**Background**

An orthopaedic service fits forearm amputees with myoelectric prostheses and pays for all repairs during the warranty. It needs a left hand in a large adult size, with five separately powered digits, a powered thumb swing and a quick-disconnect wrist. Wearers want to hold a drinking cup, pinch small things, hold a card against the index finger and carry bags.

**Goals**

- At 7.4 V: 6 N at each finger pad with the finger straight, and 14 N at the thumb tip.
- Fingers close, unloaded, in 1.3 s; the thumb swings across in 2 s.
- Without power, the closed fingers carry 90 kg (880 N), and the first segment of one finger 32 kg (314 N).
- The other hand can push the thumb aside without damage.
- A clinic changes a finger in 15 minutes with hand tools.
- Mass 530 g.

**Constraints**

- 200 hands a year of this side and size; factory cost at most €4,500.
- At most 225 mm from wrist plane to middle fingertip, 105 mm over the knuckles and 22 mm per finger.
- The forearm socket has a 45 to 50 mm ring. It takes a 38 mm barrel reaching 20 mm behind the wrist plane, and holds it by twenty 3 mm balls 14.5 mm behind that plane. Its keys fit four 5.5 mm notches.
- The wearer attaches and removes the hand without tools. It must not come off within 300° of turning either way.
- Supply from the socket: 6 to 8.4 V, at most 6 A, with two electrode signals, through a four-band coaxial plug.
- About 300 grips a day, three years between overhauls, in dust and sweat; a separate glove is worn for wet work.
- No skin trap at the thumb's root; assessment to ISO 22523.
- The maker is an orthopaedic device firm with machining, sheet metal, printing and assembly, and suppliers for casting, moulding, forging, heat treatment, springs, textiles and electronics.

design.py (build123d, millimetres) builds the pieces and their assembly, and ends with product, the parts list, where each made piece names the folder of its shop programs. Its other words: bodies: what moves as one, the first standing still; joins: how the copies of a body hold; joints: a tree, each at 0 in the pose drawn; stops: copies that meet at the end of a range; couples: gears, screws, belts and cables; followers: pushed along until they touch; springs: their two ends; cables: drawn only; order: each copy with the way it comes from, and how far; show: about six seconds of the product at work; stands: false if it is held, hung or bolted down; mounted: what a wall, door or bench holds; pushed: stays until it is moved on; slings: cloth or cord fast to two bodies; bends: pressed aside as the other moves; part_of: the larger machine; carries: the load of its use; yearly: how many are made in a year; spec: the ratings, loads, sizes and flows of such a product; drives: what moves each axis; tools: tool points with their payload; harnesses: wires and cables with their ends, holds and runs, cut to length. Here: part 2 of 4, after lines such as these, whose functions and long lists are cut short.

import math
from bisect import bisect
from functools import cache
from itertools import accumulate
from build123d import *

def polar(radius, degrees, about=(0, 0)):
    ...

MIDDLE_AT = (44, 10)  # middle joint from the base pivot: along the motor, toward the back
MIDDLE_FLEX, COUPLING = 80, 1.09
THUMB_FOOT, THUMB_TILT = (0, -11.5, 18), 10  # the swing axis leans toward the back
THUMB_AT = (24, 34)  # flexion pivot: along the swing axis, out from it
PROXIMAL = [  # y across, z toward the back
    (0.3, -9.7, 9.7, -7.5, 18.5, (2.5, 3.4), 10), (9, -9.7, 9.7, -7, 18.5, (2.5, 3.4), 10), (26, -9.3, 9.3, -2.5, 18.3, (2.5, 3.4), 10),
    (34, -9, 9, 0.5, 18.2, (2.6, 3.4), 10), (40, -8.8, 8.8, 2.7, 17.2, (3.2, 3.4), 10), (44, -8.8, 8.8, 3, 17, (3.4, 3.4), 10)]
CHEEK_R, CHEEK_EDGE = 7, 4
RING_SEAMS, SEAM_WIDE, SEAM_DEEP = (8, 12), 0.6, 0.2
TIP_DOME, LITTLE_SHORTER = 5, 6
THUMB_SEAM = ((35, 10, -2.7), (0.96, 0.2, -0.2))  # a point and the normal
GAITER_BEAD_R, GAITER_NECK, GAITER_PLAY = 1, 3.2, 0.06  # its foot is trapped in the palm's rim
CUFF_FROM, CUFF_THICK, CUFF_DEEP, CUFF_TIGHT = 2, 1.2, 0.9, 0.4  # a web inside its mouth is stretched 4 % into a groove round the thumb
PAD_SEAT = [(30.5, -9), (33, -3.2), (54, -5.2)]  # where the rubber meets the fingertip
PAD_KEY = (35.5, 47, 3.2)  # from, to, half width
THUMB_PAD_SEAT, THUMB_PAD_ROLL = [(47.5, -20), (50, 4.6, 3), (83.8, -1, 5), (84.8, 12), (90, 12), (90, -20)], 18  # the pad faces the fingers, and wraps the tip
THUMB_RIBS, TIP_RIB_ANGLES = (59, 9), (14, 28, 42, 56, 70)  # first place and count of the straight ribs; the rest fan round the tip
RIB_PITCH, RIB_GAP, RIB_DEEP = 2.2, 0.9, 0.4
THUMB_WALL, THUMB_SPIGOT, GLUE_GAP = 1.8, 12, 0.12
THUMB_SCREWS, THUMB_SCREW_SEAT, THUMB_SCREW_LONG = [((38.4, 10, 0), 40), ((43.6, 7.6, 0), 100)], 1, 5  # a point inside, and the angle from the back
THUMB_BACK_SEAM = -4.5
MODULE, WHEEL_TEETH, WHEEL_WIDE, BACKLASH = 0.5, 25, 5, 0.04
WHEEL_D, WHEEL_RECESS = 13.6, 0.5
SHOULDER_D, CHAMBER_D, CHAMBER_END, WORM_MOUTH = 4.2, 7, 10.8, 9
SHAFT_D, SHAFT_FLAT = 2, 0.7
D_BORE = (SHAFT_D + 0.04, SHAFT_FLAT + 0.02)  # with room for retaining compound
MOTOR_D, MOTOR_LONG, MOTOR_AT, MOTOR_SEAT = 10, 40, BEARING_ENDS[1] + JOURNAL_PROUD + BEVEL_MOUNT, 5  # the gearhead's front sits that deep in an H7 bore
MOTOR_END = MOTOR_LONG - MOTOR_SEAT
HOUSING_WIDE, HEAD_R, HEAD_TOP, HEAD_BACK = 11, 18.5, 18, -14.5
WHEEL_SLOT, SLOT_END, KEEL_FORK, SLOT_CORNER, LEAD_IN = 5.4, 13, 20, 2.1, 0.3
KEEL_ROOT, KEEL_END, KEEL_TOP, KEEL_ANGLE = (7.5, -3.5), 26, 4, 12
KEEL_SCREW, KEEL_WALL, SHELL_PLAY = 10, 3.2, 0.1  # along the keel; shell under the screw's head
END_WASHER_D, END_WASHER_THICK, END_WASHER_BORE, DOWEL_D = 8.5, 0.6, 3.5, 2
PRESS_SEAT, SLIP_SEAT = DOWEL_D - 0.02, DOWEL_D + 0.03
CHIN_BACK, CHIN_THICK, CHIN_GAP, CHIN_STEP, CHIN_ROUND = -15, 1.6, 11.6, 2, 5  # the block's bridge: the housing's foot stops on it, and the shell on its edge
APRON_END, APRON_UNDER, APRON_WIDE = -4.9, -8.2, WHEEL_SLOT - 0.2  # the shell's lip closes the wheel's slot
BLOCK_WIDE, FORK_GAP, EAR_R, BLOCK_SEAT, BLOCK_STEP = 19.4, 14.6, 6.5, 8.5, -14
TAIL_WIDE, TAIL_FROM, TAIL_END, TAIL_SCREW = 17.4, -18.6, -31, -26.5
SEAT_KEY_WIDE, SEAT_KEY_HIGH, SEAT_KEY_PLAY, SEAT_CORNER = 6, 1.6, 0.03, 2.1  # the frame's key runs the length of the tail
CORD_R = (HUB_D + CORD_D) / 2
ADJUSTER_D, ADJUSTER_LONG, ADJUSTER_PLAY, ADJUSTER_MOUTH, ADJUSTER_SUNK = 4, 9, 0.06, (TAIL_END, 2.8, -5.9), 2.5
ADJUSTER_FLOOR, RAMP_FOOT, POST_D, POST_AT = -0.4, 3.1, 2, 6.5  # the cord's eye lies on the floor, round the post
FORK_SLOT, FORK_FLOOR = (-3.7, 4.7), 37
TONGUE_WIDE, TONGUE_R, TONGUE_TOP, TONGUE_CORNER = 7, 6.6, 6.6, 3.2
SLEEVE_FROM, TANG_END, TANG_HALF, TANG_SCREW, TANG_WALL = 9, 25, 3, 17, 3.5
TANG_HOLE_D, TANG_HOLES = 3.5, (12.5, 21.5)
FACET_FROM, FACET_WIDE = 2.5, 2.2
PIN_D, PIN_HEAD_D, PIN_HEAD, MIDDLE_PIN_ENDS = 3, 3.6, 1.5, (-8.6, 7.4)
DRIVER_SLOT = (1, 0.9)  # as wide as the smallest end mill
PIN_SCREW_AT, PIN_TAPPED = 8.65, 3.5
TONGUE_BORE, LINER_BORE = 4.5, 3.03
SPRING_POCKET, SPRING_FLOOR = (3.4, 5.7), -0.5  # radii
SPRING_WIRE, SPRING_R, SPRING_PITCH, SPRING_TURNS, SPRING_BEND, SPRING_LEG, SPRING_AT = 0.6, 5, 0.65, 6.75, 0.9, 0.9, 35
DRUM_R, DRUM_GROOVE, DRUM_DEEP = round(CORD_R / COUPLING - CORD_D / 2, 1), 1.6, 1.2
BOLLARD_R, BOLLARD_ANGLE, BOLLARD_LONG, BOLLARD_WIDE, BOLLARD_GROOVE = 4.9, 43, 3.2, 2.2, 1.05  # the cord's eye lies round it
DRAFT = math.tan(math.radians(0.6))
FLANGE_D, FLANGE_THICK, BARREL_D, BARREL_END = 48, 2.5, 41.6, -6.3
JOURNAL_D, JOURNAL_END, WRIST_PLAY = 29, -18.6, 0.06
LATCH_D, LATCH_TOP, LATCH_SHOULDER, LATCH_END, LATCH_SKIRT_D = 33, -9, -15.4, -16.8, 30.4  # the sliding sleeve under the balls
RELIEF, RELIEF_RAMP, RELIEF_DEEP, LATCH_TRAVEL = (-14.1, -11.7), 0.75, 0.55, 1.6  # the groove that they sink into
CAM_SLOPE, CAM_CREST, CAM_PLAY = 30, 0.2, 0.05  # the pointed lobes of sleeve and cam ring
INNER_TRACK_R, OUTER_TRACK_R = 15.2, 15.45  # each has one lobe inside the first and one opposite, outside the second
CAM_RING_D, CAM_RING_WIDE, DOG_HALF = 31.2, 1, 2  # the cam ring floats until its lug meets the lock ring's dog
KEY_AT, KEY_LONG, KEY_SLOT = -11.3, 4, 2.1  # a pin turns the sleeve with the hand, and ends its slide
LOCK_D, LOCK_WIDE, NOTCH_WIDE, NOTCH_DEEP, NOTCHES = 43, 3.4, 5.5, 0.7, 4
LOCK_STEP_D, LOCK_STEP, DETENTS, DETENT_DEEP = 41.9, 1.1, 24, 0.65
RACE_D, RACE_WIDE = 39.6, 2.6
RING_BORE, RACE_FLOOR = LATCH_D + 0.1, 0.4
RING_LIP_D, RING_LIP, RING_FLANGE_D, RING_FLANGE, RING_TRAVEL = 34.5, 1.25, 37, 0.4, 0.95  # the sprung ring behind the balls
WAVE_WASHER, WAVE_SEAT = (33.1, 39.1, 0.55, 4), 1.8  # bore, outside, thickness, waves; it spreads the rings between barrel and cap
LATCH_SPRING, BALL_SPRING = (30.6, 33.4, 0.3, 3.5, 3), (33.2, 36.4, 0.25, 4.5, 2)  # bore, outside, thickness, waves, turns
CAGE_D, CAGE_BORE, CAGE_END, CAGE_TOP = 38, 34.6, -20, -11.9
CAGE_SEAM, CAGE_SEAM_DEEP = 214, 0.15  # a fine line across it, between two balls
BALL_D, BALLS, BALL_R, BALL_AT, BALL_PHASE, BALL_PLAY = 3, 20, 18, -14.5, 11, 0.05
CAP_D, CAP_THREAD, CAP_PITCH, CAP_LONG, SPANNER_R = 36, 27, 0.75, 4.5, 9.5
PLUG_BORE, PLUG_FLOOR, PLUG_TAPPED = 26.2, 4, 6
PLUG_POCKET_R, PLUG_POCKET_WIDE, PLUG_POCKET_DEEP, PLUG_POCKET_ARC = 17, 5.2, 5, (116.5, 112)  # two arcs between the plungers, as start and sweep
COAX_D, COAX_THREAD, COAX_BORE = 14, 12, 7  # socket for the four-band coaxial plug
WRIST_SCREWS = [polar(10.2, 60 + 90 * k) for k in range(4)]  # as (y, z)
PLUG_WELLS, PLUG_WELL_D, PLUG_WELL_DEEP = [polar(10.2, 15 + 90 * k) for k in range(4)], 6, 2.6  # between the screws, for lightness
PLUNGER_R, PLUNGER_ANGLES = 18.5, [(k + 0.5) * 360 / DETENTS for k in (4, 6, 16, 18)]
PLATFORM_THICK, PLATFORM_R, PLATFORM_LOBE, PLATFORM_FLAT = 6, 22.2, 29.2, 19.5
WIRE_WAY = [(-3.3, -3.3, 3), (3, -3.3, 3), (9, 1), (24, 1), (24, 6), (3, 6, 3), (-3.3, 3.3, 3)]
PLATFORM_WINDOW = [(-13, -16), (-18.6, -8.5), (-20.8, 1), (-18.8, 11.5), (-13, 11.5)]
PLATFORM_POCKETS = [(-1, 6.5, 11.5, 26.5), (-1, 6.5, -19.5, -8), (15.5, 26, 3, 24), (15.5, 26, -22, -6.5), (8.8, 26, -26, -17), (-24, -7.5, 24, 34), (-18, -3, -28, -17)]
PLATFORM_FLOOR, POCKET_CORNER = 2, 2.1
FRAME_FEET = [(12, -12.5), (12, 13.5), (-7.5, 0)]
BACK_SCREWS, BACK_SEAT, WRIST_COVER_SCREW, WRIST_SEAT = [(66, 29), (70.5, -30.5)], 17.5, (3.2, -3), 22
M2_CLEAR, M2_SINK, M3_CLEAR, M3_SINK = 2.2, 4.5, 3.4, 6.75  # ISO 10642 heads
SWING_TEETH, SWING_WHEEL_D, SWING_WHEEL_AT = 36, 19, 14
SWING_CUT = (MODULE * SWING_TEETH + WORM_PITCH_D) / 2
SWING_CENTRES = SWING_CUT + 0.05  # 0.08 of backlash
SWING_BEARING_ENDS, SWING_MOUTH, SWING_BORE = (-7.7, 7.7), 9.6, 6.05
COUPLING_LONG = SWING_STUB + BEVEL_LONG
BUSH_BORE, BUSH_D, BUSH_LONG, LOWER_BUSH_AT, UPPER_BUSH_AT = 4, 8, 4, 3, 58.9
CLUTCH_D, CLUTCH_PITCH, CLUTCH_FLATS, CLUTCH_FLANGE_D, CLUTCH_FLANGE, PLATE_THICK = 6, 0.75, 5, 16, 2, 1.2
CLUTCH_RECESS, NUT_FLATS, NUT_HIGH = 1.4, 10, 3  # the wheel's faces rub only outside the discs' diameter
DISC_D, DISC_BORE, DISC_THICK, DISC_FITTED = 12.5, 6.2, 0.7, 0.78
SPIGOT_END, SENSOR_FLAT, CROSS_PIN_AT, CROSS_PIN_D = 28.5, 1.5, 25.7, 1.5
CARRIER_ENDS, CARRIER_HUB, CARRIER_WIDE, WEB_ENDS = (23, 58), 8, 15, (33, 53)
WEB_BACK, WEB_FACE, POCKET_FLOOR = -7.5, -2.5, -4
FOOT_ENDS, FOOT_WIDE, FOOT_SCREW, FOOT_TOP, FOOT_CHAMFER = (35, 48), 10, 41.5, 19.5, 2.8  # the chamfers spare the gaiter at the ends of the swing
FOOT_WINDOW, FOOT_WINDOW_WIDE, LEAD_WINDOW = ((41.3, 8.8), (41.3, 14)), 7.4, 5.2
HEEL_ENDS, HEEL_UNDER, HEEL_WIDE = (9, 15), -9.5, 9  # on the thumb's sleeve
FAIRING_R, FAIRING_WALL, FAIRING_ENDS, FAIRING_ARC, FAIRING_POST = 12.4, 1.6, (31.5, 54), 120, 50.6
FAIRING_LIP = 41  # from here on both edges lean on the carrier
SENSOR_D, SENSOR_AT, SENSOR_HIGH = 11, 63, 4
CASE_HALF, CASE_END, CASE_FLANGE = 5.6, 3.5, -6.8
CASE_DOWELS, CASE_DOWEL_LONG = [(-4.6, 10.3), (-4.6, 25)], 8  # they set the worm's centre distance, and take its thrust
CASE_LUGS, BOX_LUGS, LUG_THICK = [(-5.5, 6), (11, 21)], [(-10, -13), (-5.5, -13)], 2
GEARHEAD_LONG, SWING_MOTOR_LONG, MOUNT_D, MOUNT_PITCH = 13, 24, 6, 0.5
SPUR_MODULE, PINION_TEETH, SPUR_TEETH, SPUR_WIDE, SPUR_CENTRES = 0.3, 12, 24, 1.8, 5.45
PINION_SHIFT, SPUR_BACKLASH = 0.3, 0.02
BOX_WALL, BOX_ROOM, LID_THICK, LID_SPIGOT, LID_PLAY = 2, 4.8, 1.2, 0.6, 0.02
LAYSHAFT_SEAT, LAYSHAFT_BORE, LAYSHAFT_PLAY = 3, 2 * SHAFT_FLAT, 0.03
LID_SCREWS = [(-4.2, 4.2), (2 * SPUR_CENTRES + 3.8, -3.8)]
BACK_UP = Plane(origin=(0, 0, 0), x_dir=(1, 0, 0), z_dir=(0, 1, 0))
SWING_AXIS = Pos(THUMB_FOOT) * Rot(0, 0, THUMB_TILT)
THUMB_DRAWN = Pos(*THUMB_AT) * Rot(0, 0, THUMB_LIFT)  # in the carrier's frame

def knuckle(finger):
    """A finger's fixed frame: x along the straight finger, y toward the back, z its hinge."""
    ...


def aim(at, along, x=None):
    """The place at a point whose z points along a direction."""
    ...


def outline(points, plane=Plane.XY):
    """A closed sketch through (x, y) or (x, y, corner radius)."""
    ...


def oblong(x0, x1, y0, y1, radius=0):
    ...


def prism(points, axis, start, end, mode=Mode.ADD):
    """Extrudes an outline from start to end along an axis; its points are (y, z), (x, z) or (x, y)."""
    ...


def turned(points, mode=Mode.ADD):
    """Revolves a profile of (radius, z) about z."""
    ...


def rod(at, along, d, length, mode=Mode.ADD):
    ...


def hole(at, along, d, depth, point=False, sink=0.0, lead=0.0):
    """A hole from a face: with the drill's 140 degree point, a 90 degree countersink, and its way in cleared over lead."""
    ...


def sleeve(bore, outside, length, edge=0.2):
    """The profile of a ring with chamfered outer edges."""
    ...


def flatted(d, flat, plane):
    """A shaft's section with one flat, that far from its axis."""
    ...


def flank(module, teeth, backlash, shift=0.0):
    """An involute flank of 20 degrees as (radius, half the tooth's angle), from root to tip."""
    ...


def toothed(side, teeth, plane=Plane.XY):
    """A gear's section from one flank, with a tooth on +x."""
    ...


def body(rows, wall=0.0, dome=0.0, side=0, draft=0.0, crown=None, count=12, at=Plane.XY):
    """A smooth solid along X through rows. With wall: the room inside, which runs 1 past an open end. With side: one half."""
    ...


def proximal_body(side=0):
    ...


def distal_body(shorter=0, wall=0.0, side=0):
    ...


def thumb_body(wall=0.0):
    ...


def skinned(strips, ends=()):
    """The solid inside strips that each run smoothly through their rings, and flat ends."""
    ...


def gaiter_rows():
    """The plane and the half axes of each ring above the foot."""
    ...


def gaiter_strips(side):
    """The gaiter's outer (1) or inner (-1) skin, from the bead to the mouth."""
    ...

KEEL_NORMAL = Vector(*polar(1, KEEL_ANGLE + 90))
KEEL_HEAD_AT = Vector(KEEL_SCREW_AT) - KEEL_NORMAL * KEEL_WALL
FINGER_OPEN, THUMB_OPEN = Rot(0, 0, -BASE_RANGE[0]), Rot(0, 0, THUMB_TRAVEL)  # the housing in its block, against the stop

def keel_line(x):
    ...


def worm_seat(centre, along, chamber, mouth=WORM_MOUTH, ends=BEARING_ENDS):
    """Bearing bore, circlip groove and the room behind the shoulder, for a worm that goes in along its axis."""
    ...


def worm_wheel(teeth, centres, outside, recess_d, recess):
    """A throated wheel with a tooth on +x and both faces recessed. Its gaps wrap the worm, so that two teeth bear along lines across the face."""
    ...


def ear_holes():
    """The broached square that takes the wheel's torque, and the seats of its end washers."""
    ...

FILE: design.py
# ======== Finger shells

def across(x, points):
    """A section at x from the (y, z) points of its half on +z."""
    return outline(points + [(y, -z) for y, z in reversed(points)], Plane.YZ.offset(x))


@cache
def drive_room(play=SHELL_PLAY, start=-6):
    """The room in a shell for keel, motor, cord and leads; it widens toward the knuckle"""
    tip, end, half = KEEL_END + 0.5, MOTOR_END + play, HOUSING_WIDE / 2 + play
    grow = (tip - start) * DRAFT
    with BuildPart() as part:
        loft([across(start, [(keel_line(start), half + grow), (0.5, half + grow), (1.5, 7.6), (9.6, 7.6), (14.4, 4)]),
              across(tip, [(keel_line(tip), half), (2.6, half), (3.3, 6.7), (9.2, 6.7), (14, 4)]),
              across(end, [(3.4, 4), (4.4, 4.6), (5.6, 5.6), (9, 5.6), (13.8, 3.8)])], ruled=True)
        with Locations(aim((start, MOTOR_AT, 0), (1, 0, 0), (0, -1, 0))):
            Cone(MOTOR_D / 2 + play + (end - start) * DRAFT, MOTOR_D / 2 + play, end - start, align=(Align.CENTER, Align.CENTER, Align.MIN))
    return part.part


SPRING_LEG_R = math.hypot(SPRING_R, SPRING_BEND)
SPRING_LEG_TURN = math.degrees(math.atan(SPRING_BEND / SPRING_R))
SPRING_START = SPRING_AT + MIDDLE_FLEX - SPRING_LEG_TURN - 360 * SPRING_TURNS
SPRING_HOLE = polar(SPRING_LEG_R, SPRING_START - SPRING_LEG_TURN)
SHELL_STEP = oblong(-6, KEEL_ROOT[0], -20, 7.3)  # the shell stands clear of the knuckle's ears


@cache
def fork_room(end=60):
    """The slot between the cheeks, with the notch for the spring's leg and the cord's window."""
    leg = polar(SPRING_LEG_R, SPRING_AT, MIDDLE_AT)
    spread = lambda x: (x - MIDDLE_AT[0]) * DRAFT
    with BuildPart() as part:
        loft([outline(oblong(-2 - spread(x), 21 + spread(x), FORK_SLOT[0] - spread(x), FORK_SLOT[1] + spread(x)), Plane.YZ.offset(x)) for x in (FORK_FLOOR, end)])
        loft([outline(oblong(leg[1] - 0.75 - spread(x), leg[1] + 0.3 + spread(x), 4, 6.3 + spread(x)), Plane.YZ.offset(x)) for x in (leg[0] - 0.6, end)])
        rod((MOTOR_END + SHELL_PLAY, CORD_R, -2.6), (1, 0, 0), 2, 2)
    return part.part


@cache
def ring_seams():
    """The two lines across the shell's back, just clear of the hood."""
    with BuildPart() as part:
        for x in RING_SEAMS:
            prism(oblong(MOTOR_AT, 22, -12, 12), "X", x, x + SEAM_WIDE)
        add(body(PROXIMAL, SEAM_DEEP, draft=1.5, at=BACK_UP), mode=Mode.SUBTRACT)
    return part.part


@cache
def apron():
    """It runs under the wheel to the worm's bush, keeps the grease in and grit out; its flat root is the closing stop"""
    root, top = KEEL_ROOT[0], KEEL_ROOT[1] - 0.1
    over, slim = -WHEEL_D / 2 - 0.3, lambda x: max(root - x, 0) * DRAFT
    rows = [(APRON_END, over - 0.1, APRON_UNDER), (2.2, over, APRON_UNDER), (root, top, APRON_UNDER), (WORM_MOUTH + CHIN_THICK + 0.3, top, APRON_UNDER), (15, top, -5.6)]
    with BuildPart() as part:
        loft([across(x, [(y, APRON_WIDE / 2 - slim(x) - 2 * DRAFT * (top - y)) for y in (low + slim(x), high)]) for x, high, low in rows], ruled=True)
    return part.part


def proximal_moulding():
    with BuildPart() as part:
        add(proximal_body())
        add(ring_seams(), mode=Mode.SUBTRACT)
        prism(SHELL_STEP, "Z", -12, 12, Mode.SUBTRACT)
        add([drive_room(), fork_room()], mode=Mode.SUBTRACT)
        add(apron())
    return part.part


def make_proximal_shell():
    with BuildPart() as part:
        add(proximal_moulding())
        hole((*MIDDLE_AT, PIN_SCREW_AT + 1), (0, 0, -1), PIN_D, 20, sink=M2_SINK + 2)
        hole((*MIDDLE_AT, MIDDLE_PIN_ENDS[0] + PIN_HEAD), (0, 0, -1), PIN_HEAD_D + 0.1, 3)
        hole(KEEL_HEAD_AT - KEEL_NORMAL, KEEL_NORMAL, M2_CLEAR, 6, sink=M2_SINK + 2)
    return part.part


def tang_half(x):
    return TANG_HALF - (x - SLEEVE_FROM) * DRAFT


def make_tongue():
    half = TONGUE_WIDE / 2
    tip = tang_half(TANG_END)
    with BuildPart() as part:
        prism([(-TONGUE_R, -TONGUE_R, TONGUE_R - 0.1), (3.9, -TONGUE_R, 5.5), (6.1, -TANG_HALF, 1.6), (SLEEVE_FROM, -TANG_HALF), (TANG_END, -tip, 1), (TANG_END, tip, 1),
               (SLEEVE_FROM, TANG_HALF, 1.1), (SLEEVE_FROM, TONGUE_TOP), (-TONGUE_R, TONGUE_TOP, TONGUE_CORNER)], "Z", -half, half)
        turned(oblong(*SPRING_POCKET, SPRING_FLOOR, half), Mode.SUBTRACT)
        with BuildSketch(Plane.XY.offset(-half)):  # the cord's way onto its drum, and round the bollard
            Circle(DRUM_R + DRUM_GROOVE)
            Polygon(*sector(TONGUE_R, 0, BOLLARD_ANGLE), align=None, mode=Mode.INTERSECT)
            Polygon(*oblong(-8, DRUM_R + DRUM_GROOVE, -8, 0), align=None)
            Circle(DRUM_R, mode=Mode.SUBTRACT)
            with PolarLocations(BOLLARD_R, 1, BOLLARD_ANGLE):
                SlotOverall(BOLLARD_LONG + 2 * BOLLARD_GROOVE, BOLLARD_WIDE + 2 * BOLLARD_GROOVE, rotation=90)
                SlotOverall(BOLLARD_LONG, BOLLARD_WIDE, rotation=90, mode=Mode.SUBTRACT)
        extrude(amount=DRUM_DEEP, mode=Mode.SUBTRACT)
        for way in (-1, 1):  # two facets lead the tongue's flat back into the round fingertip
            drop = FACET_WIDE * math.tan(math.radians(30))
            corner = outline([(TONGUE_TOP, way * half), (TONGUE_TOP, way * (half - FACET_WIDE)), (TONGUE_TOP - drop, way * half)], Plane.YZ.offset(SLEEVE_FROM))
            loft([Vertex(FACET_FROM, TONGUE_TOP, way * half), corner.face()], mode=Mode.SUBTRACT)
        Hole(TONGUE_BORE / 2)
        with Locations(*[(x, 0) for x in TANG_HOLES]):
            Hole(TANG_HOLE_D / 2)
        hole((*SPRING_HOLE, half), (0, 0, -1), 1, TONGUE_WIDE)
        hole((TANG_SCREW, -TANG_HALF, 0), (0, 1, 0), 2, 2 * TANG_HALF)
    return part.part


TONGUE_BUSH = sleeve(LINER_BORE, TONGUE_BORE + 0.03, FORK_SLOT[1] - FORK_SLOT[0] - 0.2)


def round_part(profile):
    with BuildPart() as part:
        turned(profile)
    return part.part


def make_tongue_bush():
    return round_part(TONGUE_BUSH)


def middle_pin_profile(stock=0.0):
    (start, end), r, head = MIDDLE_PIN_ENDS, (PIN_D - 0.02) / 2 + stock, PIN_HEAD_D / 2
    return [(0, start), (head - 0.2, start), (head, start + 0.2), (head, start + PIN_HEAD), (r, start + PIN_HEAD), (r, end - LEAD_IN - stock), (r - LEAD_IN - stock, end), (0, end)]


def driver_slot(z):
    wide, deep = DRIVER_SLOT
    prism(oblong(-3, 3, -wide / 2, wide / 2), "Z", z, z + deep, Mode.SUBTRACT)


def make_middle_pin():
    """A slotted pin that bears in both cheeks at its full diameter; its end screw seats on it, and cannot squeeze the fork."""
    with BuildPart() as part:
        turned(middle_pin_profile())
        driver_slot(MIDDLE_PIN_ENDS[0])
        hole((0, 0, MIDDLE_PIN_ENDS[1]), (0, 0, -1), 2, PIN_TAPPED)
        hole((0, 0, MIDDLE_PIN_ENDS[1]), (0, 0, -1), 1.6, PIN_TAPPED + 0.7, point=True)
    return part.part


ADJUSTER_PROFILE = sleeve(0, ADJUSTER_D - ADJUSTER_PLAY, ADJUSTER_LONG)


def make_cord_adjuster():
    """A slider whose plain bore keeps the cord's eye on the post. A turn of the screw on its ramp draws it back 0.5, or six degrees of fingertip."""
    r = ADJUSTER_D / 2
    with BuildPart() as room:
        prism([(RAMP_FOOT, ADJUSTER_FLOOR), (ADJUSTER_LONG, ADJUSTER_FLOOR), (ADJUSTER_LONG, r), (RAMP_FOOT + ADJUSTER_FLOOR - r, r)], "Z", -r, r)
        rod((POST_AT, ADJUSTER_FLOOR, 0), (0, 1, 0), POST_D, ADJUSTER_D, Mode.SUBTRACT)
    with BuildPart() as part:
        turned(ADJUSTER_PROFILE)
        add(Rot(0, -90, 0) * room.part, mode=Mode.SUBTRACT)
    return part.part


def make_return_spring():
    """A torsion spring whose two ends are bent along its axis."""
    coil = Edge.make_helix(SPRING_PITCH, SPRING_PITCH * SPRING_TURNS, SPRING_R)
    edges = [coil.trim(k / 14, (k + 1) / 14) for k in range(14)]
    for end, way in ((0, -1), (1, 1)):
        at, ahead, up = coil @ end, (coil % end) * way, Vector(0, 0, way)
        bend = Edge.make_tangent_arc(at, ahead, at + (ahead + up) * SPRING_BEND)
        edges += [bend, Edge.make_line(bend @ 1, bend @ 1 + up * SPRING_LEG)]
    path = Wire(edges)
    with BuildPart() as part:
        with BuildSketch(Plane(origin=path @ 0, z_dir=path % 0)):
            Circle(SPRING_WIRE / 2)
        sweep(path=path)
    return part.part


@cache
def tang_room(shorter, start=-3):
    """What the core takes from the fingertip: its shaped mouth, the tang's socket and the hollow beyond."""
    end = 32 - shorter
    slim = lambda x: (x - SLEEVE_FROM) * DRAFT
    with BuildPart() as part:
        prism([(start, -10), (12.3, -10), (CHEEK_R + 0.3, 0), (CHEEK_R, 3), (CHEEK_R - 1, 5.5), (CHEEK_R - 1, 10), (start, 10)], "Z", -11, 11)
        prism([(start, -7.5), (SLEEVE_FROM, -4.7), (SLEEVE_FROM, 4.7), (start, 7.5)], "Y", -10, 10)
        loft([across(x, [(-tang_half(x), w := TONGUE_WIDE / 2 + 0.27 - slim(x)), (tang_half(x) + 0.15, w)]) for x in (CHEEK_R, end)])
        loft([across(x, [(-1.6 + slim(x), w), (1.6 - slim(x), w)]) for x, w in ((CHEEK_R - 1, 5.8), (end, 4.7))])
        loft([across(x, [(2, w), (y, w)]) for x, y, w in ((SLEEVE_FROM - 0.5, 4.7, 3.68), (SLEEVE_FROM + 1.7, 2.5, 3.62))])  # lead-in
    return part.part


def pad_side(shorter=0):
    return [(x - shorter, y) for x, y in [(PAD_SEAT[0][0] - 2, -20), *PAD_SEAT, (PAD_SEAT[-1][0] + 1, -20)]]


@cache
def pad_key(shorter=0):
    """The drafted boss that keys the pad into the fingertip."""
    start, end, half = PAD_KEY
    top = Plane(origin=(start, 1.6, 0), x_dir=(*polar(1, -17), 0), z_dir=(*polar(1, -107), 0))
    with BuildPart() as part:
        loft([outline(oblong(start - 0.6, end + 0.6, -half - 0.3, half + 0.3, 2.3), Plane.XZ.offset(5.5)), outline(oblong(0, end - start, -half, half, 2), top)])
    return Pos(-shorter, 0, 0) * part.part


def distal_moulding(shorter):
    with BuildPart() as part:
        add(distal_body(shorter))
        prism(pad_side(shorter), "Z", -11, 11, Mode.SUBTRACT)
        add([tang_room(shorter), pad_key(shorter)], mode=Mode.SUBTRACT)
    return part.part


TANG_HEAD_AT, TANG_SINK_AT = ((TANG_SCREW, -TANG_HALF - TANG_WALL - out, 0) for out in (0, 1))


def fingertip(shorter):
    with BuildPart() as part:
        add(distal_moulding(shorter))
        hole(TANG_SINK_AT, (0, 1, 0), M2_CLEAR, 6, sink=M2_SINK + 2)
    return part.part


def make_fingertip():
    return fingertip(0)


def make_little_fingertip():
    return fingertip(LITTLE_SHORTER)


def rib_gaps(places, under):
    """The grooves between a pad's ribs: a slab across it below each place, outside the body under them."""
    return [(place * Solid.make_box(RIB_GAP, 20, 40, Plane((0, -20, -20)))).cut(under) for place in places]


def make_finger_pad():
    with BuildPart() as part:
        add(distal_body())
        prism(pad_side(), "Z", -11, 11, Mode.INTERSECT)
        add(rib_gaps([Pos(34.5 + k * RIB_PITCH, -1) for k in range(7)], distal_body(0, RIB_DEEP)), mode=Mode.SUBTRACT)
        add(pad_key())
    return part.part


# ======== Thumb

SEAM_PLANE = Plane(origin=THUMB_SEAM[0], z_dir=THUMB_SEAM[1])
PAD_ROLL = Rot(-THUMB_PAD_ROLL, 0, 0)


def thumb_pad_side(wall=0.0):
    return PAD_ROLL * Pos(-wall, wall, 0) * prism(THUMB_PAD_SEAT, "Z", -20, 20, Mode.PRIVATE)


@cache
def thumb_screws():
    """Where the shell's two screws enter, and the way out."""
    ways = [(inside, Vector(0, *polar(1, angle))) for inside, angle in THUMB_SCREWS]
    return [(max((p for p, _ in thumb_body().find_intersection_points(Axis(inside, out))), key=out.dot), out) for inside, out in ways]


def make_thumb_sleeve():
    wall = THUMB_WALL + GLUE_GAP
    mouth = extrude(thumb_body(wall + 0.03).split(SEAM_PLANE.offset(-0.2), Keep.TOP).faces().filter_by(GeomType.PLANE).sort_by(Axis.X)[0], 2 * THUMB_SPIGOT, dir=(1, 0, 0))
    with BuildPart() as spigot:  # the shell is bonded and screwed on it
        add(thumb_body(wall).split(SEAM_PLANE.offset(-1), Keep.TOP).split(SEAM_PLANE.offset(THUMB_SPIGOT), Keep.BOTTOM) & mouth)
        add(thumb_pad_side(wall + 0.2), mode=Mode.SUBTRACT)
    with BuildPart() as seam:
        prism(oblong(15, 25, THUMB_BACK_SEAM, THUMB_BACK_SEAM + SEAM_WIDE), "X", 18, 40)
        add(thumb_body(SEAM_DEEP), mode=Mode.SUBTRACT)
    with BuildPart() as groove:  # for the gaiter's cuff
        with Locations(THUMB_DRAWN.inverse() * gaiter_rows()[-1][0].offset(-CUFF_FROM - CUFF_THICK / 2).location):
            Box(50, 50, CUFF_THICK + 2 * GAITER_PLAY)
        add(thumb_body(CUFF_DEEP), mode=Mode.SUBTRACT)
    with BuildPart() as part:
        add(thumb_body().split(SEAM_PLANE, Keep.BOTTOM))
        add(spigot.part)
        prism(oblong(*HEEL_ENDS, -HEEL_WIDE / 2, HEEL_WIDE / 2, 1), "Y", HEEL_UNDER, 0)
        add([drive_room(0.25), seam.part], mode=Mode.SUBTRACT)
        add(groove.part, mode=Mode.SUBTRACT)
        rod((MOTOR_END + 1.6, 9, -2.3), (1, 0, 0), 13, 16, Mode.SUBTRACT)
        hole(KEEL_HEAD_AT, KEEL_NORMAL, M2_CLEAR, 5, sink=M2_SINK, lead=3)
        for at, out in thumb_screws():
            hole(at, -out, 1.3, THUMB_SCREW_SEAT + THUMB_SCREW_LONG + 0.8)
    return part.part


def make_thumb_shell():
    with BuildPart() as room:
        add(thumb_body(THUMB_WALL))
        add(thumb_pad_side(THUMB_WALL), mode=Mode.SUBTRACT)
    with BuildPart() as part:
        add(thumb_body().split(SEAM_PLANE, Keep.TOP))
        add(thumb_pad_side(), mode=Mode.SUBTRACT)
        add(room.part, mode=Mode.SUBTRACT)
        for at, out in thumb_screws():
            hole(at, -out, 3.2, THUMB_SCREW_SEAT, lead=1)
            hole(at, -out, 1.8, 2 * THUMB_WALL)
    return part.part


def make_thumb_pad():
    start, count = THUMB_RIBS
    places = [PAD_ROLL * Pos(start + k * RIB_PITCH, 2 - 0.36 * k) for k in range(count)]
    places += [places[-1] * Pos(-1, 2) * Rot(0, 0, angle) * Pos(1, -4.5) for angle in TIP_RIB_ANGLES]
    with BuildPart() as part:
        add(thumb_body())
        add(thumb_pad_side(), mode=Mode.INTERSECT)
        add(rib_gaps(places, thumb_body(RIB_DEEP)), mode=Mode.SUBTRACT)
    return part.part


def make_gaiter():
    """Soft silicone, fast to the palm all round the slot and to the thumb at its mouth; it folds and stretches between them."""
    outer, inner = gaiter_strips(1), gaiter_strips(-1)
    with BuildPart() as part:
        add(skinned([*outer, *inner, [outer[-1][-1], inner[-1][-1]]]))
    return part.part

def make_thumb_block():
    """The thumb's knuckle, about its pivot, on a foot that fits the carrier's pocket"""
    near, far = (s - THUMB_AT[0] for s in FOOT_ENDS)
    floor, top, side = POCKET_FLOOR - THUMB_AT[1], FOOT_TOP - THUMB_AT[1], BLOCK_WIDE / 2
    with BuildPart() as part:
        prism([(near, floor, 0.5), (far, floor, 0.5), (far, top - 6, 4), (far - 8.5, HEEL_UNDER + 3, 4), (7, -5.2, 3.1), polar(EAR_R, 3), (-EAR_R, 0.3), (-7, -7.5, 3), (-0.5, top, 4), (near, top, 3.1)], "Z", -side, side)
        Cylinder(EAR_R, BLOCK_WIDE)
        for way in (-1, 1):
            prism(oblong(0, far + 1, floor - 1, top), "Z", way * FOOT_WIDE / 2, way * side, Mode.SUBTRACT)
            prism([(top, way * (side - FOOT_CHAMFER)), (top + FOOT_CHAMFER, way * side), (top, way * side)], "X", -EAR_R, far, Mode.SUBTRACT)
        fork = oblong(-20, 20, -FORK_GAP / 2, FORK_GAP / 2)  # the sleeve's heel stops on its level floor, the housing's foot on the sloping one
        add([prism(fork, "Y", HEEL_UNDER, 10, Mode.PRIVATE), THUMB_OPEN * prism(fork, "Y", -WORM_MOUTH, 10, Mode.PRIVATE)], mode=Mode.SUBTRACT)
        prism(oblong(near + 0.5 - LEAD_WINDOW, near + 0.5, 0.2 - FORK_GAP / 2, FORK_GAP / 2 - 0.2, LEAD_WINDOW / 2 - 0.05), "Y", top - 3.2, 0, Mode.SUBTRACT)
        with BuildSketch():
            low, high = (Vector(end) - Vector(THUMB_AT) for end in FOOT_WINDOW)
            SlotCenterPoint((low + high) / 2, high, FOOT_WINDOW_WIDE)
        extrude(amount=side, both=True, mode=Mode.SUBTRACT)
        ear_holes()
        hole((FOOT_SCREW - THUMB_AT[0], floor, 0), (0, 1, 0), 3, FOOT_WINDOW[0][1] - POCKET_FLOOR)
    return part.part


def make_carrier():
    """The cranked arm between the two pivots of the thumb's swing."""
    (start, end), (low, high), hub, half = CARRIER_ENDS, WEB_ENDS, CARRIER_HUB / 2, CARRIER_WIDE / 2
    with BuildPart() as part:
        prism([(start, -hub), (low - 4, -hub, 3), (low, WEB_BACK, 2), (end, WEB_BACK, 1), (end, hub + 0.5, 1), (high + 1, hub + 0.5, 1), (high + 1, WEB_FACE, 2.1),
               (low + 0.5, WEB_FACE, 2.1), (low - 3, hub + 0.5, 2), (start, hub + 0.5)], "Z", -half, half)
        for way in (-1, 1):
            prism(oblong(start - 1, low, -10, 10), "Z", way * hub, way * half, Mode.SUBTRACT)
        prism(oblong(FOOT_ENDS[0] - 1, FOOT_ENDS[1] + 1, -FOOT_WIDE / 2 - 0.05, FOOT_WIDE / 2 + 0.05, 1.1), "Y", POCKET_FLOOR, 10, Mode.SUBTRACT)
        hole((start, 0, 0), (1, 0, 0), BUSH_BORE, SPIGOT_END + 1 - start, point=True, sink=BUSH_BORE + 0.6)
        hole((start, 0, 0), (1, 0, 0), PIN_D, end - start)
        hole((CROSS_PIN_AT, 0, hub), (0, 0, -1), CROSS_PIN_D - 0.02, CARRIER_HUB)
        hole((FOOT_SCREW, WEB_BACK, 0), (0, 1, 0), M3_CLEAR, 5, sink=M3_SINK)
        hole((FAIRING_POST, WEB_BACK, 0), (0, 1, 0), 2.4, 6)
    return part.part


def sector(radius, start, end):
    """A fan about the origin that holds the arc of that radius."""
    return [(0, 0), *(polar(1.5 * radius, start + (end - start) * k / 4) for k in range(5))]


def make_thumb_fairing():
    """The shield that turns with the carrier and closes the covers' slot."""
    start, end = FAIRING_ENDS
    with BuildPart() as part:
        rod((start, 0, 0), (1, 0, 0), 2 * FAIRING_R, end - start)
        rod((start, 0, 0), (1, 0, 0), 2 * (FAIRING_R - FAIRING_WALL), end - start, Mode.SUBTRACT)
        prism(sector(FAIRING_R, -FAIRING_ARC, FAIRING_ARC), "X", start, end, Mode.INTERSECT)
        prism([(FOOT_ENDS[1] + 0.2, WEB_FACE), (end - 2.1, WEB_FACE), (end - 0.2, WEB_FACE + 1.9), (end - 0.2, 15), (FOOT_ENDS[1] + 0.2, 15)], "Z", -15, 15)  # bulkhead
        for way in (-1, 1):
            prism(oblong(FAIRING_LIP, end - 0.2, -5.2, WEB_FACE + 1), "Z", way * (CARRIER_WIDE / 2 + 0.2), way * 15)
        rod((start, 0, 0), (1, 0, 0), 2 * FAIRING_R, end - start, Mode.INTERSECT)
        prism(oblong(start - 1, FOOT_ENDS[1] + 0.2, -FOOT_WIDE / 2 - 0.3, FOOT_WIDE / 2 + 0.3), "Y", 0, 15, Mode.SUBTRACT)
        hole((FAIRING_POST, WEB_FACE, 0), (0, 1, 0), 1.7, 7)
    return part.part


# ======== Thumb rotator

WORM_X, WORM_Y, WORM_Z = (SWING_AXIS * Pos(SWING_WHEEL_AT, SWING_CENTRES)).position
BOX_FACE = CASE_END - GEARHEAD_LONG
CLUTCH_AT = SWING_WHEEL_AT + WHEEL_WIDE / 2
FLATS_FROM = CLUTCH_AT - LEAD_IN


def spigot_profile(stock=0.0):
    journal, top, seat = (BUSH_BORE - 0.03) / 2 + stock, (BUSH_BORE - 0.02) / 2 + stock, SWING_WHEEL_AT - WHEEL_WIDE / 2
    thrust, shoulder = LOWER_BUSH_AT + BUSH_LONG + 0.05, CARRIER_ENDS[0]
    return [(0, LOWER_BUSH_AT), (journal - 0.3, LOWER_BUSH_AT), (journal, LOWER_BUSH_AT + 0.3), (journal, thrust), (3.5, thrust), (3.5, seat - CLUTCH_FLANGE - 0.8),
            (4.3, seat - CLUTCH_FLANGE), (CLUTCH_FLANGE_D / 2, seat - CLUTCH_FLANGE / 2), (CLUTCH_FLANGE_D / 2, seat), (CLUTCH_D / 2, seat),
            (CLUTCH_D / 2, shoulder - 0.5), (CLUTCH_D / 2 - 0.6, shoulder), (top, shoulder), (top, SPIGOT_END - 0.3), (top - 0.3, SPIGOT_END), (0, SPIGOT_END)]


def make_spigot():
    with BuildPart() as part:
        turned(spigot_profile())
        for way in (-1, 1):  # two flats key the clutch plate, so that slipping cannot turn the nut
            prism(oblong(-4, 4, FLATS_FROM, SPIGOT_END), "X", way * CLUTCH_FLATS / 2, way * 4, Mode.SUBTRACT)
        hole((0, -3, CROSS_PIN_AT), (0, 1, 0), CROSS_PIN_D + 0.03, 6)
    return part.part


def clutch_key():
    with BuildSketch() as sketch:
        Circle(SWING_BORE / 2)
        Rectangle(CLUTCH_FLATS + 0.05, CLUTCH_FLANGE_D, mode=Mode.INTERSECT)
    return sketch.sketch


def make_clutch_plate():
    with BuildPart() as part:
        rod((0, 0, 0), (0, 0, 1), CLUTCH_FLANGE_D, PLATE_THICK)
        extrude(clutch_key(), PLATE_THICK, mode=Mode.SUBTRACT)
    return part.part


def make_swing_wheel():
    with BuildPart() as part:
        add(worm_wheel(SWING_TEETH, SWING_CUT, SWING_WHEEL_D, DISC_D, CLUTCH_RECESS))
        Hole(SWING_BORE / 2)
    return part.part


def upper_pivot_profile():
    r, peg, start, end = (BUSH_BORE - 0.03) / 2, (PIN_D + 0.03) / 2, CARRIER_ENDS[1], SENSOR_AT + SENSOR_HIGH
    return [(0, start - 4), (peg - 0.2, start - 4), (peg, start - 3.6), (peg, start), (r, start), (r, end - 0.3), (r - 0.3, end), (0, end)]


def make_upper_pivot():
    with BuildPart() as part:
        turned(upper_pivot_profile())
        prism(oblong(SENSOR_FLAT, 3, -3, 3), "Z", SENSOR_AT, SENSOR_AT + SENSOR_HIGH, Mode.SUBTRACT)
    return part.part


def foot_lug(y, z, z0, z1, corner=0):
    """A lug on the platform beside a housing whose origin lies on the worm's axis."""
    floor, y = PLATFORM_THICK - WORM_X, y - WORM_Y
    end = y + math.copysign(2.2, y)
    prism(oblong(0, end, z0, z1, corner), "X", floor, floor + LUG_THICK)
    hole((floor, y, z), (1, 0, 0), M2_CLEAR, LUG_THICK)


def make_worm_housing():
    floor = PLATFORM_THICK - WORM_X
    with BuildPart() as part:
        prism([(floor, -CASE_HALF), (CASE_HALF, -CASE_HALF, 5), (CASE_HALF, CASE_HALF, 5), (floor, CASE_HALF)], "Z", CASE_END, WORM_Z + SWING_MOUTH)
        prism(oblong(CASE_FLANGE - WORM_Y, 0, CASE_END, WORM_Z + SWING_MOUTH, 1), "X", floor, floor + LUG_THICK)
        for y, z in CASE_LUGS:
            foot_lug(y, z, z - 2.5, z + 2.5, 2)
        worm_seat((0, 0, WORM_Z), (0, 0, -1), WORM_Z, SWING_MOUTH, SWING_BEARING_ENDS)
        rod((floor + LUG_THICK, -SWING_CENTRES, WORM_Z), (1, 0, 0), SWING_WHEEL_D + 1.4, 12, Mode.SUBTRACT)
        rod((floor, on_swing(PLATFORM_THICK).Y - WORM_Y, WORM_Z), (1, 0, 0), BUSH_D + 1.6, LUG_THICK, Mode.SUBTRACT)
        for y, z in CASE_DOWELS:
            hole((floor, y - WORM_Y, z), (1, 0, 0), SLIP_SEAT, LUG_THICK)
    return part.part


def make_coupling():
    with BuildPart() as part:
        turned(sleeve(0, SHOULDER_D, COUPLING_LONG))
        extrude(flatted(*D_BORE, Plane.XY), COUPLING_LONG, mode=Mode.SUBTRACT)
    return part.part


BOX_OUTLINE = [(PLATFORM_THICK - WORM_X, -CASE_HALF), (2 * SPUR_CENTRES + CASE_HALF, -CASE_HALF, 1), (2 * SPUR_CENTRES + CASE_HALF, CASE_HALF, 1), (PLATFORM_THICK - WORM_X, CASE_HALF)]


def gear_room(z, play=0.0):
    with BuildSketch(Plane.XY.offset(z)) as sketch:
        SlotCenterPoint((SPUR_CENTRES - 0.5, 0), (0, 0), SPUR_MODULE * (SPUR_TEETH + 2) + 0.7 - play)
    return sketch.sketch


def make_transfer_box():
    deep, ((y, z), inner) = BOX_WALL + BOX_ROOM, BOX_LUGS
    with BuildPart() as part:
        prism(BOX_OUTLINE, "Z", -deep, 0)
        foot_lug(y, z - BOX_FACE, -deep, 0)
        hole((PLATFORM_THICK - WORM_X, inner[0] - WORM_Y, inner[1] - BOX_FACE), (1, 0, 0), M2_CLEAR, LUG_THICK)
        extrude(gear_room(-deep), BOX_ROOM, mode=Mode.SUBTRACT)
        for k, d in enumerate((MOUNT_D, LAYSHAFT_SEAT, MOUNT_D)):
            hole((k * SPUR_CENTRES, 0, 0), (0, 0, -1), d, BOX_WALL)
        for x, y in LID_SCREWS:
            hole((x, y, -deep), (0, 0, 1), 1.6, deep)
    return part.part


def make_transfer_lid():
    """Its spigot fits the gears' room, and so lines up the layshaft's two bushes."""
    with BuildPart() as part:
        prism(BOX_OUTLINE, "Z", 0, LID_THICK)
        extrude(gear_room(LID_THICK, LID_PLAY), LID_SPIGOT)
        with Locations(*LID_SCREWS):
            Hole(0.9)
        with Locations((SPUR_CENTRES, 0)):
            Hole(LAYSHAFT_SEAT / 2)
    return part.part


LAYSHAFT_BUSH = sleeve(LAYSHAFT_BORE, LAYSHAFT_SEAT + 0.03, LID_THICK + LID_SPIGOT)


def make_layshaft_bush():
    return round_part(LAYSHAFT_BUSH)


def layshaft_profile(stock=0.0):
    """It floats 0.2 between its bushes, and ends short of the motor's face."""
    r, seat = (LAYSHAFT_BORE - LAYSHAFT_PLAY) / 2 + stock, SHAFT_D / 2 + stock
    low, high = LID_THICK + LID_SPIGOT + 0.1, LID_THICK + BOX_ROOM - 0.1
    end = high + BOX_WALL - 0.3
    return [(0, 0), (r - 0.15, 0), (r, 0.15), (r, low), (seat, low), (seat, high), (r, high), (r, end - 0.15), (r - 0.15, end), (0, end)]


def make_layshaft():
    with BuildPart() as part:
        turned(layshaft_profile())
        split(bisect_by=Plane.YZ.offset(SHAFT_FLAT), keep=Keep.BOTTOM)
    return part.part


def spur_gear(teeth, shift):
    """It slides onto its shaft's flat by hand, with retaining compound."""
    with BuildPart() as part:
        extrude(toothed(flank(SPUR_MODULE, teeth, SPUR_BACKLASH, shift), teeth), SPUR_WIDE)
        extrude(flatted(*D_BORE, Plane.XY), SPUR_WIDE, mode=Mode.SUBTRACT)
    return part.part


def make_transfer_pinion():
    return spur_gear(PINION_TEETH, PINION_SHIFT)


def make_transfer_gear():
    return spur_gear(SPUR_TEETH, -PINION_SHIFT)


def make_swing_motor():
    r = SHAFT_D / 2 + 0.02
    return round_part([(r, -BOX_WALL), (MOUNT_D / 2, -BOX_WALL), (MOUNT_D / 2, 0), (MOTOR_D / 2, 0), (MOTOR_D / 2, SWING_MOTOR_LONG - 3), (4, SWING_MOTOR_LONG - 3),
                       (4, SWING_MOTOR_LONG), (0, SWING_MOTOR_LONG), (0, 6), (r, 6)])


def make_gearhead():
    r, pilot = SHAFT_D / 2 + 0.02, CHAMBER_D / 2 - 0.02
    return round_part([(r, -BOX_WALL), (MOUNT_D / 2, -BOX_WALL), (MOUNT_D / 2, 0), (MOTOR_D / 2, 0), (MOTOR_D / 2, GEARHEAD_LONG), (pilot, GEARHEAD_LONG),
                       (pilot, GEARHEAD_LONG + 1.2), (r, GEARHEAD_LONG + 1.2)])


def make_sensor():
    return round_part(sleeve(6.04, SENSOR_D, SENSOR_HIGH))


def make_sensor_rotor():
    with BuildPart() as part:
        rod((0, 0, 0), (0, 0, 1), 6, SENSOR_HIGH)
        extrude(flatted(BUSH_BORE, SENSOR_FLAT + 0.02, Plane.XY), SENSOR_HIGH, mode=Mode.SUBTRACT)
    return part.part


# ======== Wrist

WRIST = Plane.YZ.location  # its x and y are the hand's y and z


def plug_profile():
    r = (JOURNAL_D - WRIST_PLAY) / 2
    return [(COAX_THREAD / 2, 0), (FLANGE_D / 2 - 0.3, 0), (FLANGE_D / 2, -0.3), (FLANGE_D / 2, 0.3 - FLANGE_THICK), (FLANGE_D / 2 - 0.3, -FLANGE_THICK),
            (BARREL_D / 2, -FLANGE_THICK), (BARREL_D / 2, BARREL_END), (r, BARREL_END), (r, JOURNAL_END + 0.3), (r - 0.3, JOURNAL_END),
            (CAP_THREAD / 2, JOURNAL_END), (CAP_THREAD / 2, JOURNAL_END + PLUG_TAPPED), (PLUG_BORE / 2, JOURNAL_END + PLUG_TAPPED),
            (PLUG_BORE / 2, -PLUG_FLOOR), (COAX_THREAD / 2, -PLUG_FLOOR)]


PLUNGERS = [polar(PLUNGER_R, a) for a in PLUNGER_ANGLES]


def make_wrist_plug():
    with BuildPart() as part:
        turned(plug_profile())
        with BuildSketch():
            with BuildLine(mode=Mode.PRIVATE):
                arc = CenterArc((0, 0), PLUG_POCKET_R, *PLUG_POCKET_ARC)
            with PolarLocations(0, 2):
                SlotArc(arc, PLUG_POCKET_WIDE)
        extrude(amount=-PLUG_POCKET_DEEP, mode=Mode.SUBTRACT)
        for at in PLUG_WELLS:
            hole((*at, 0), (0, 0, -1), PLUG_WELL_D, PLUG_WELL_DEEP)
        for at in WRIST_SCREWS:
            hole((*at, -PLUG_FLOOR), (0, 0, 1), M3_CLEAR, PLUG_FLOOR)
        for at in PLUNGERS:
            hole((*at, 0), (0, 0, -1), 3, -BARREL_END)
        hole((0, JOURNAL_D / 2, KEY_AT), (0, -1, 0), PRESS_SEAT, 2)
    return part.part


def vee(deep, slope, long):
    """A groove with sides at that slope, from its round end along +x; its bottom lies on z = 0."""
    half = deep / math.tan(math.radians(slope))
    with BuildPart() as part:
        revolve(outline([(0, 0), (half, deep), (0, deep)], Plane.YZ), Axis.Z, 180)
        prism([(0, 0), (half, deep), (-half, deep)], "X", 0, long)
    return part.part


CAM_HIGH, CAM_AT = LATCH_TRAVEL + CAM_PLAY, BARREL_END - CAM_RING_WIDE
CAM_FOOT = CAM_CREST / 2 + CAM_HIGH / math.tan(math.radians(CAM_SLOPE))


def latch_profile(stock=0.0):
    bore, land, skirt, crest = JOURNAL_D / 2 - stock, (LATCH_D - WRIST_PLAY) / 2, LATCH_SKIRT_D / 2, LATCH_TOP + CAM_HIGH
    return [(bore, LATCH_END), (skirt, LATCH_END), (skirt, LATCH_SHOULDER), (land - LEAD_IN, LATCH_SHOULDER), (land + stock, LATCH_SHOULDER + LEAD_IN + stock),
            (land + stock, RELIEF[0] - stock), (land - RELIEF_DEEP, RELIEF[0] + RELIEF_RAMP), (land - RELIEF_DEEP, RELIEF[1]), (land + stock, RELIEF[1]),
            (land + stock, LATCH_TOP - LEAD_IN - stock), (land - LEAD_IN, LATCH_TOP), (land - LEAD_IN, crest), (bore, crest)]


def lobe(foot, way):
    return [(-CAM_FOOT, foot), (CAM_FOOT, foot), (CAM_CREST / 2, foot + way * CAM_HIGH), (-CAM_CREST / 2, foot + way * CAM_HIGH)]


def lobes(foot, way):
    """Two opposite lobes push the sleeve squarely; on their two tracks they meet their mates only once a turn. The outer one stands toward way along x."""
    ends = sorted((foot, foot + way * CAM_HIGH))
    with BuildPart() as outer:
        prism(lobe(foot, way), "X", 0, way * CAGE_D)
        turned(oblong(OUTER_TRACK_R, CAGE_D / 2, *ends), Mode.INTERSECT)
    with BuildPart() as inner:
        prism(lobe(foot, way), "X", 0, -way * CAGE_D)
        turned(oblong(PLUG_BORE / 2, INNER_TRACK_R, *ends), Mode.INTERSECT)
    return [outer.part, inner.part]


def make_latch_sleeve():
    """The balls' hard inner race. Its spring keeps its land under them; the groove comes there only while its lobes pass those of the cam ring."""
    with BuildPart() as part:
        turned(latch_profile())
        with BuildPart(mode=Mode.SUBTRACT):
            rod((0, 0, LATCH_TOP), (0, 0, 1), CAGE_D, 2 * LATCH_TRAVEL)
            add(lobes(LATCH_TOP, 1), mode=Mode.SUBTRACT)
        prism(oblong(-KEY_SLOT / 2, KEY_SLOT / 2, KEY_AT - DOWEL_D / 2, BARREL_END), "Y", 0, CAGE_D, Mode.SUBTRACT)
    return part.part


def make_cam_ring():
    """Lost motion, as in a safe's lock: the sleeve picks it up after half a turn, and carries it on until its lug meets the dog."""
    with BuildPart() as part:
        rod((0, 0, 0), (0, 0, 1), CAM_RING_D, CAM_RING_WIDE)
        prism(oblong(-CAM_FOOT, CAM_FOOT, 0, CAM_RING_WIDE), "X", -CAGE_D, 0)
        add(lobes(0, -1))
        turned(oblong((JOURNAL_D + 2 * WRIST_PLAY) / 2, (LATCH_D - WRIST_PLAY) / 2, -CAM_HIGH, CAM_RING_WIDE), Mode.INTERSECT)
    return part.part


WAVE_SEAT_D, DOG_R = RACE_D + WRIST_PLAY, CAM_RING_D / 2 + 0.2  # the race ring centres the lock ring
LOCK_PROFILE = [*sleeve(WAVE_SEAT_D, LOCK_D, LOCK_WIDE - LOCK_STEP, 0.3)[:-1], (LOCK_STEP_D / 2, LOCK_WIDE - LOCK_STEP), (LOCK_STEP_D / 2, LOCK_WIDE),
                (DOG_R, LOCK_WIDE), (DOG_R, WAVE_SEAT), (WAVE_SEAT_D / 2, WAVE_SEAT)]
LOCK_AT, WAVE_AT, LOCK_BORE = BARREL_END - LOCK_WIDE, CAGE_TOP + RACE_WIDE, LATCH_D + 0.3


def make_lock_ring():
    detent = vee(DETENT_DEEP + 0.2, 45, 4)
    with BuildPart() as part:
        turned(LOCK_PROFILE)
        rod((0, 0, 0), (0, 0, 1), LOCK_BORE, LOCK_WIDE - CAM_RING_WIDE, Mode.SUBTRACT)
        with BuildSketch() as bore:  # all but the dog clears the cam ring's lug
            Circle(LOCK_BORE / 2)
            Rectangle(LATCH_D, 2 * DOG_HALF, align=(Align.MIN, Align.CENTER), mode=Mode.SUBTRACT)
            with Locations(*[(LOCK_BORE / 2 - 0.2, way * (DOG_HALF + 0.8)) for way in (-1, 1)]):
                Circle(0.8)
        extrude(bore.sketch, LOCK_WIDE, mode=Mode.SUBTRACT)
        with PolarLocations(LOCK_D / 2, NOTCHES, -8):  # the socket ring's keys engage here
            Box(2 * NOTCH_DEEP, NOTCH_WIDE, 3 * LOCK_WIDE, mode=Mode.SUBTRACT)
        with Locations((0, 0, LOCK_WIDE - DETENT_DEEP)), PolarLocations(PLUNGER_R, DETENTS, 180 / DETENTS):
            add(detent, mode=Mode.SUBTRACT)
    return part.part


SPRING_ROOM_R, RING_STOP = BALL_SPRING[1] / 2 + 0.1, RING_FLANGE + RING_TRAVEL
RACE_PROFILE = [(RING_FLANGE_D / 2 + 0.05, 0), *sleeve(RING_BORE, RACE_D, RACE_WIDE)[1:], (RING_BORE / 2, RACE_WIDE - RACE_FLOOR),
                (SPRING_ROOM_R, RACE_WIDE - RACE_FLOOR), (SPRING_ROOM_R, RING_STOP), (RING_FLANGE_D / 2 + 0.05, RING_STOP)]
RING_PROFILE = [(RING_BORE / 2, -RING_LIP), (RING_LIP_D / 2, -RING_LIP), (RING_LIP_D / 2, 0), (RING_FLANGE_D / 2, 0), (RING_FLANGE_D / 2, RING_FLANGE), (RING_BORE / 2, RING_FLANGE)]
CAGE_PROFILE = [(CAP_D / 2 + 0.1, CAGE_END), (CAGE_D / 2 - 0.3, CAGE_END), (CAGE_D / 2, CAGE_END + 0.3), (CAGE_D / 2, CAGE_TOP), (CAGE_BORE / 2, CAGE_TOP),
                (CAGE_BORE / 2, JOURNAL_END), (CAP_D / 2 + 0.1, JOURNAL_END)]
CAP_PROFILE = [(COAX_D / 2 + 0.1, CAGE_END), (CAP_D / 2 - 0.3, CAGE_END), (CAP_D / 2, CAGE_END + 0.3), (CAP_D / 2, JOURNAL_END - 0.2), (CAP_D / 2 - 0.2, JOURNAL_END),
               (CAP_THREAD / 2 - 0.55, JOURNAL_END), (CAP_THREAD / 2 - 0.55, JOURNAL_END + 1.5), (CAP_THREAD / 2, JOURNAL_END + 1.5),
               (CAP_THREAD / 2, JOURNAL_END + CAP_LONG - 0.4), (CAP_THREAD / 2 - 0.4, JOURNAL_END + CAP_LONG), (CAP_THREAD / 2 - 2, JOURNAL_END + CAP_LONG),
               (CAP_THREAD / 2 - 2, JOURNAL_END), (COAX_D / 2 + 0.1, JOURNAL_END)]


def make_race_ring():
    return round_part(RACE_PROFILE)


def make_ball_ring():
    """As the hand is pushed home, the socket's lip rolls the balls back against this ring, into the sleeve's groove; behind the lip it drives them out again."""
    return round_part(RING_PROFILE)


def wave_ring(bore, outside, thick, waves, high):
    rise = (high - thick) / 2
    rims = [Edge.make_spline([(*polar(d / 2, a), rise + polar(rise, waves * a)[0]) for a in range(0, 360, 5)], periodic=True) for d in (bore, outside)]
    with BuildPart() as part:
        add(Solid.extrude(Face.make_surface_from_curves(*rims), (0, 0, thick)))
    return part.part


def make_wave_washer():
    return wave_ring(*WAVE_WASHER, LOCK_AT + WAVE_SEAT - WAVE_AT)


def wave_spring(bore, outside, thick, waves, turns, high):
    """Flat wire coiled crest to crest, as fitted."""
    pitch = thick + 0.02
    rise = (high - thick - turns * pitch) / (turns - 1)

    def level(turn):
        low, top = max(turn - 1, 0), min(turn, turns - 1)
        return pitch * turn + rise * (low + (top - low) * math.sin(math.pi * waves * turn) ** 2)

    rims = [Edge.make_spline([(*polar(d / 2, a), level(a / 360)) for a in range(0, 360 * turns + 1, 5)], parameters=list(range(72 * turns + 1))) for d in (bore, outside)]
    with BuildPart() as part:
        add(Solid.extrude(Face.make_surface_from_curves(*rims), (0, 0, thick)))
    return part.part


def make_latch_spring():
    return wave_spring(*LATCH_SPRING, LATCH_SHOULDER - JOURNAL_END)


def make_ball_spring():
    return wave_spring(*BALL_SPRING, RACE_WIDE - RACE_FLOOR - RING_FLANGE)


def make_ball_cage():
    """Its pockets are open to the bore, and too narrow at the outside for the balls to drop out."""
    r = BALL_D / 2 + BALL_PLAY
    with BuildPart() as pocket:
        prism(oblong(-r - 1, r, -r, r), "Z", BALL_AT - BALL_D / 2, CAGE_TOP + BALL_D)
        fillet(pocket.edges(), BALL_D / 2)
    with BuildPart() as part:
        turned(CAGE_PROFILE)
        with PolarLocations(BALL_R, BALLS, -BALL_PHASE):
            add(pocket.part, mode=Mode.SUBTRACT)
        root = CAGE_D / 2 - CAGE_SEAM_DEEP
        add(Rot(0, 0, CAGE_SEAM) * prism([(root, 0), (root + 1, -1), (root + 1, 1)], "Z", CAGE_END, CAGE_TOP, Mode.PRIVATE), mode=Mode.SUBTRACT)
    return part.part


def make_wrist_cap():
    with BuildPart() as part:
        turned(CAP_PROFILE)
        with Locations((0, 0, CAGE_END)), PolarLocations(SPANNER_R, 2):  # for a pin spanner
            Hole(1.25)
    return part.part


def make_coaxial_socket():
    return round_part([(COAX_BORE / 2, CAGE_END), (COAX_D / 2, CAGE_END), (COAX_D / 2, -PLUG_FLOOR), (COAX_THREAD / 2, -PLUG_FLOOR), (COAX_THREAD / 2, -1),
                       (4.5, -1), (4.5, -3.5), (0, -3.5), (0, -5), (COAX_BORE / 2, -5)])


# ======== Chassis

SWING_WAY = Vector(*polar(1, THUMB_TILT))


def on_swing(s):
    return Vector(THUMB_FOOT) + SWING_WAY * s


def make_platform():
    with BuildPart() as part:
        with BuildSketch(Plane.YZ):
            with BuildLine():
                CenterArc((0, 0), PLATFORM_R, 180, 180)
                add(Edge.make_ellipse(PLATFORM_R, PLATFORM_LOBE, start_angle=0, end_angle=180))
            make_face()
            split(bisect_by=Plane.YZ.offset(PLATFORM_FLAT), keep=Keep.BOTTOM)
        extrude(amount=PLATFORM_THICK, dir=(1, 0, 0))
        prism(WIRE_WAY, "X", 0, PLATFORM_THICK, Mode.SUBTRACT)
        prism([(*p, POCKET_CORNER) for p in PLATFORM_WINDOW], "X", 0, PLATFORM_THICK, Mode.SUBTRACT)
        for pocket in PLATFORM_POCKETS:
            prism(oblong(*pocket, POCKET_CORNER), "X", PLATFORM_FLOOR, PLATFORM_THICK, Mode.SUBTRACT)
        for places, d in ((WRIST_SCREWS, 3), (CASE_LUGS + BOX_LUGS, 2), (CASE_DOWELS, PRESS_SEAT)):
            for at in places:
                hole((0, *at), (1, 0, 0), d, PLATFORM_THICK)
        for at in FRAME_FEET:
            hole((0, *at), (1, 0, 0), M3_CLEAR, PLATFORM_THICK, sink=M3_SINK)
        for at in PLUNGERS:  # the plungers' tails clock the wrist plug
            hole((0, *at), (1, 0, 0), 3.2, 1.2, point=True)
        hole(on_swing(10), -SWING_WAY, BUSH_D, 10 - LOWER_BUSH_AT)
        hole(on_swing(10), -SWING_WAY, 5, 14)
        hole((WRIST_COVER_SCREW[0], PLATFORM_FLAT, WRIST_COVER_SCREW[1]), (0, -1, 0), 2.5, 5.5)
    return part.part


def finger_seat(finger):
    """What is milled from the frame's beam to seat one knuckle block on a key, against a shoulder."""
    key, side = (SEAT_KEY_WIDE - SEAT_KEY_PLAY) / 2, TAIL_WIDE / 2 + 0.1
    near, far = -side if finger == "middle" else -12, side if finger == "ring" else 12
    with BuildPart() as part:
        for z0, z1 in ((near, -key), (key, far)):
            prism(oblong(TAIL_END - SEAT_CORNER, -10, z0, z1, SEAT_CORNER), "Y", 0, BLOCK_SEAT)
        prism(oblong(TAIL_END, -12, -key - 1, key + 1), "Y", 0, BLOCK_SEAT - SEAT_KEY_HIGH)
    return knuckle(finger) * part.part
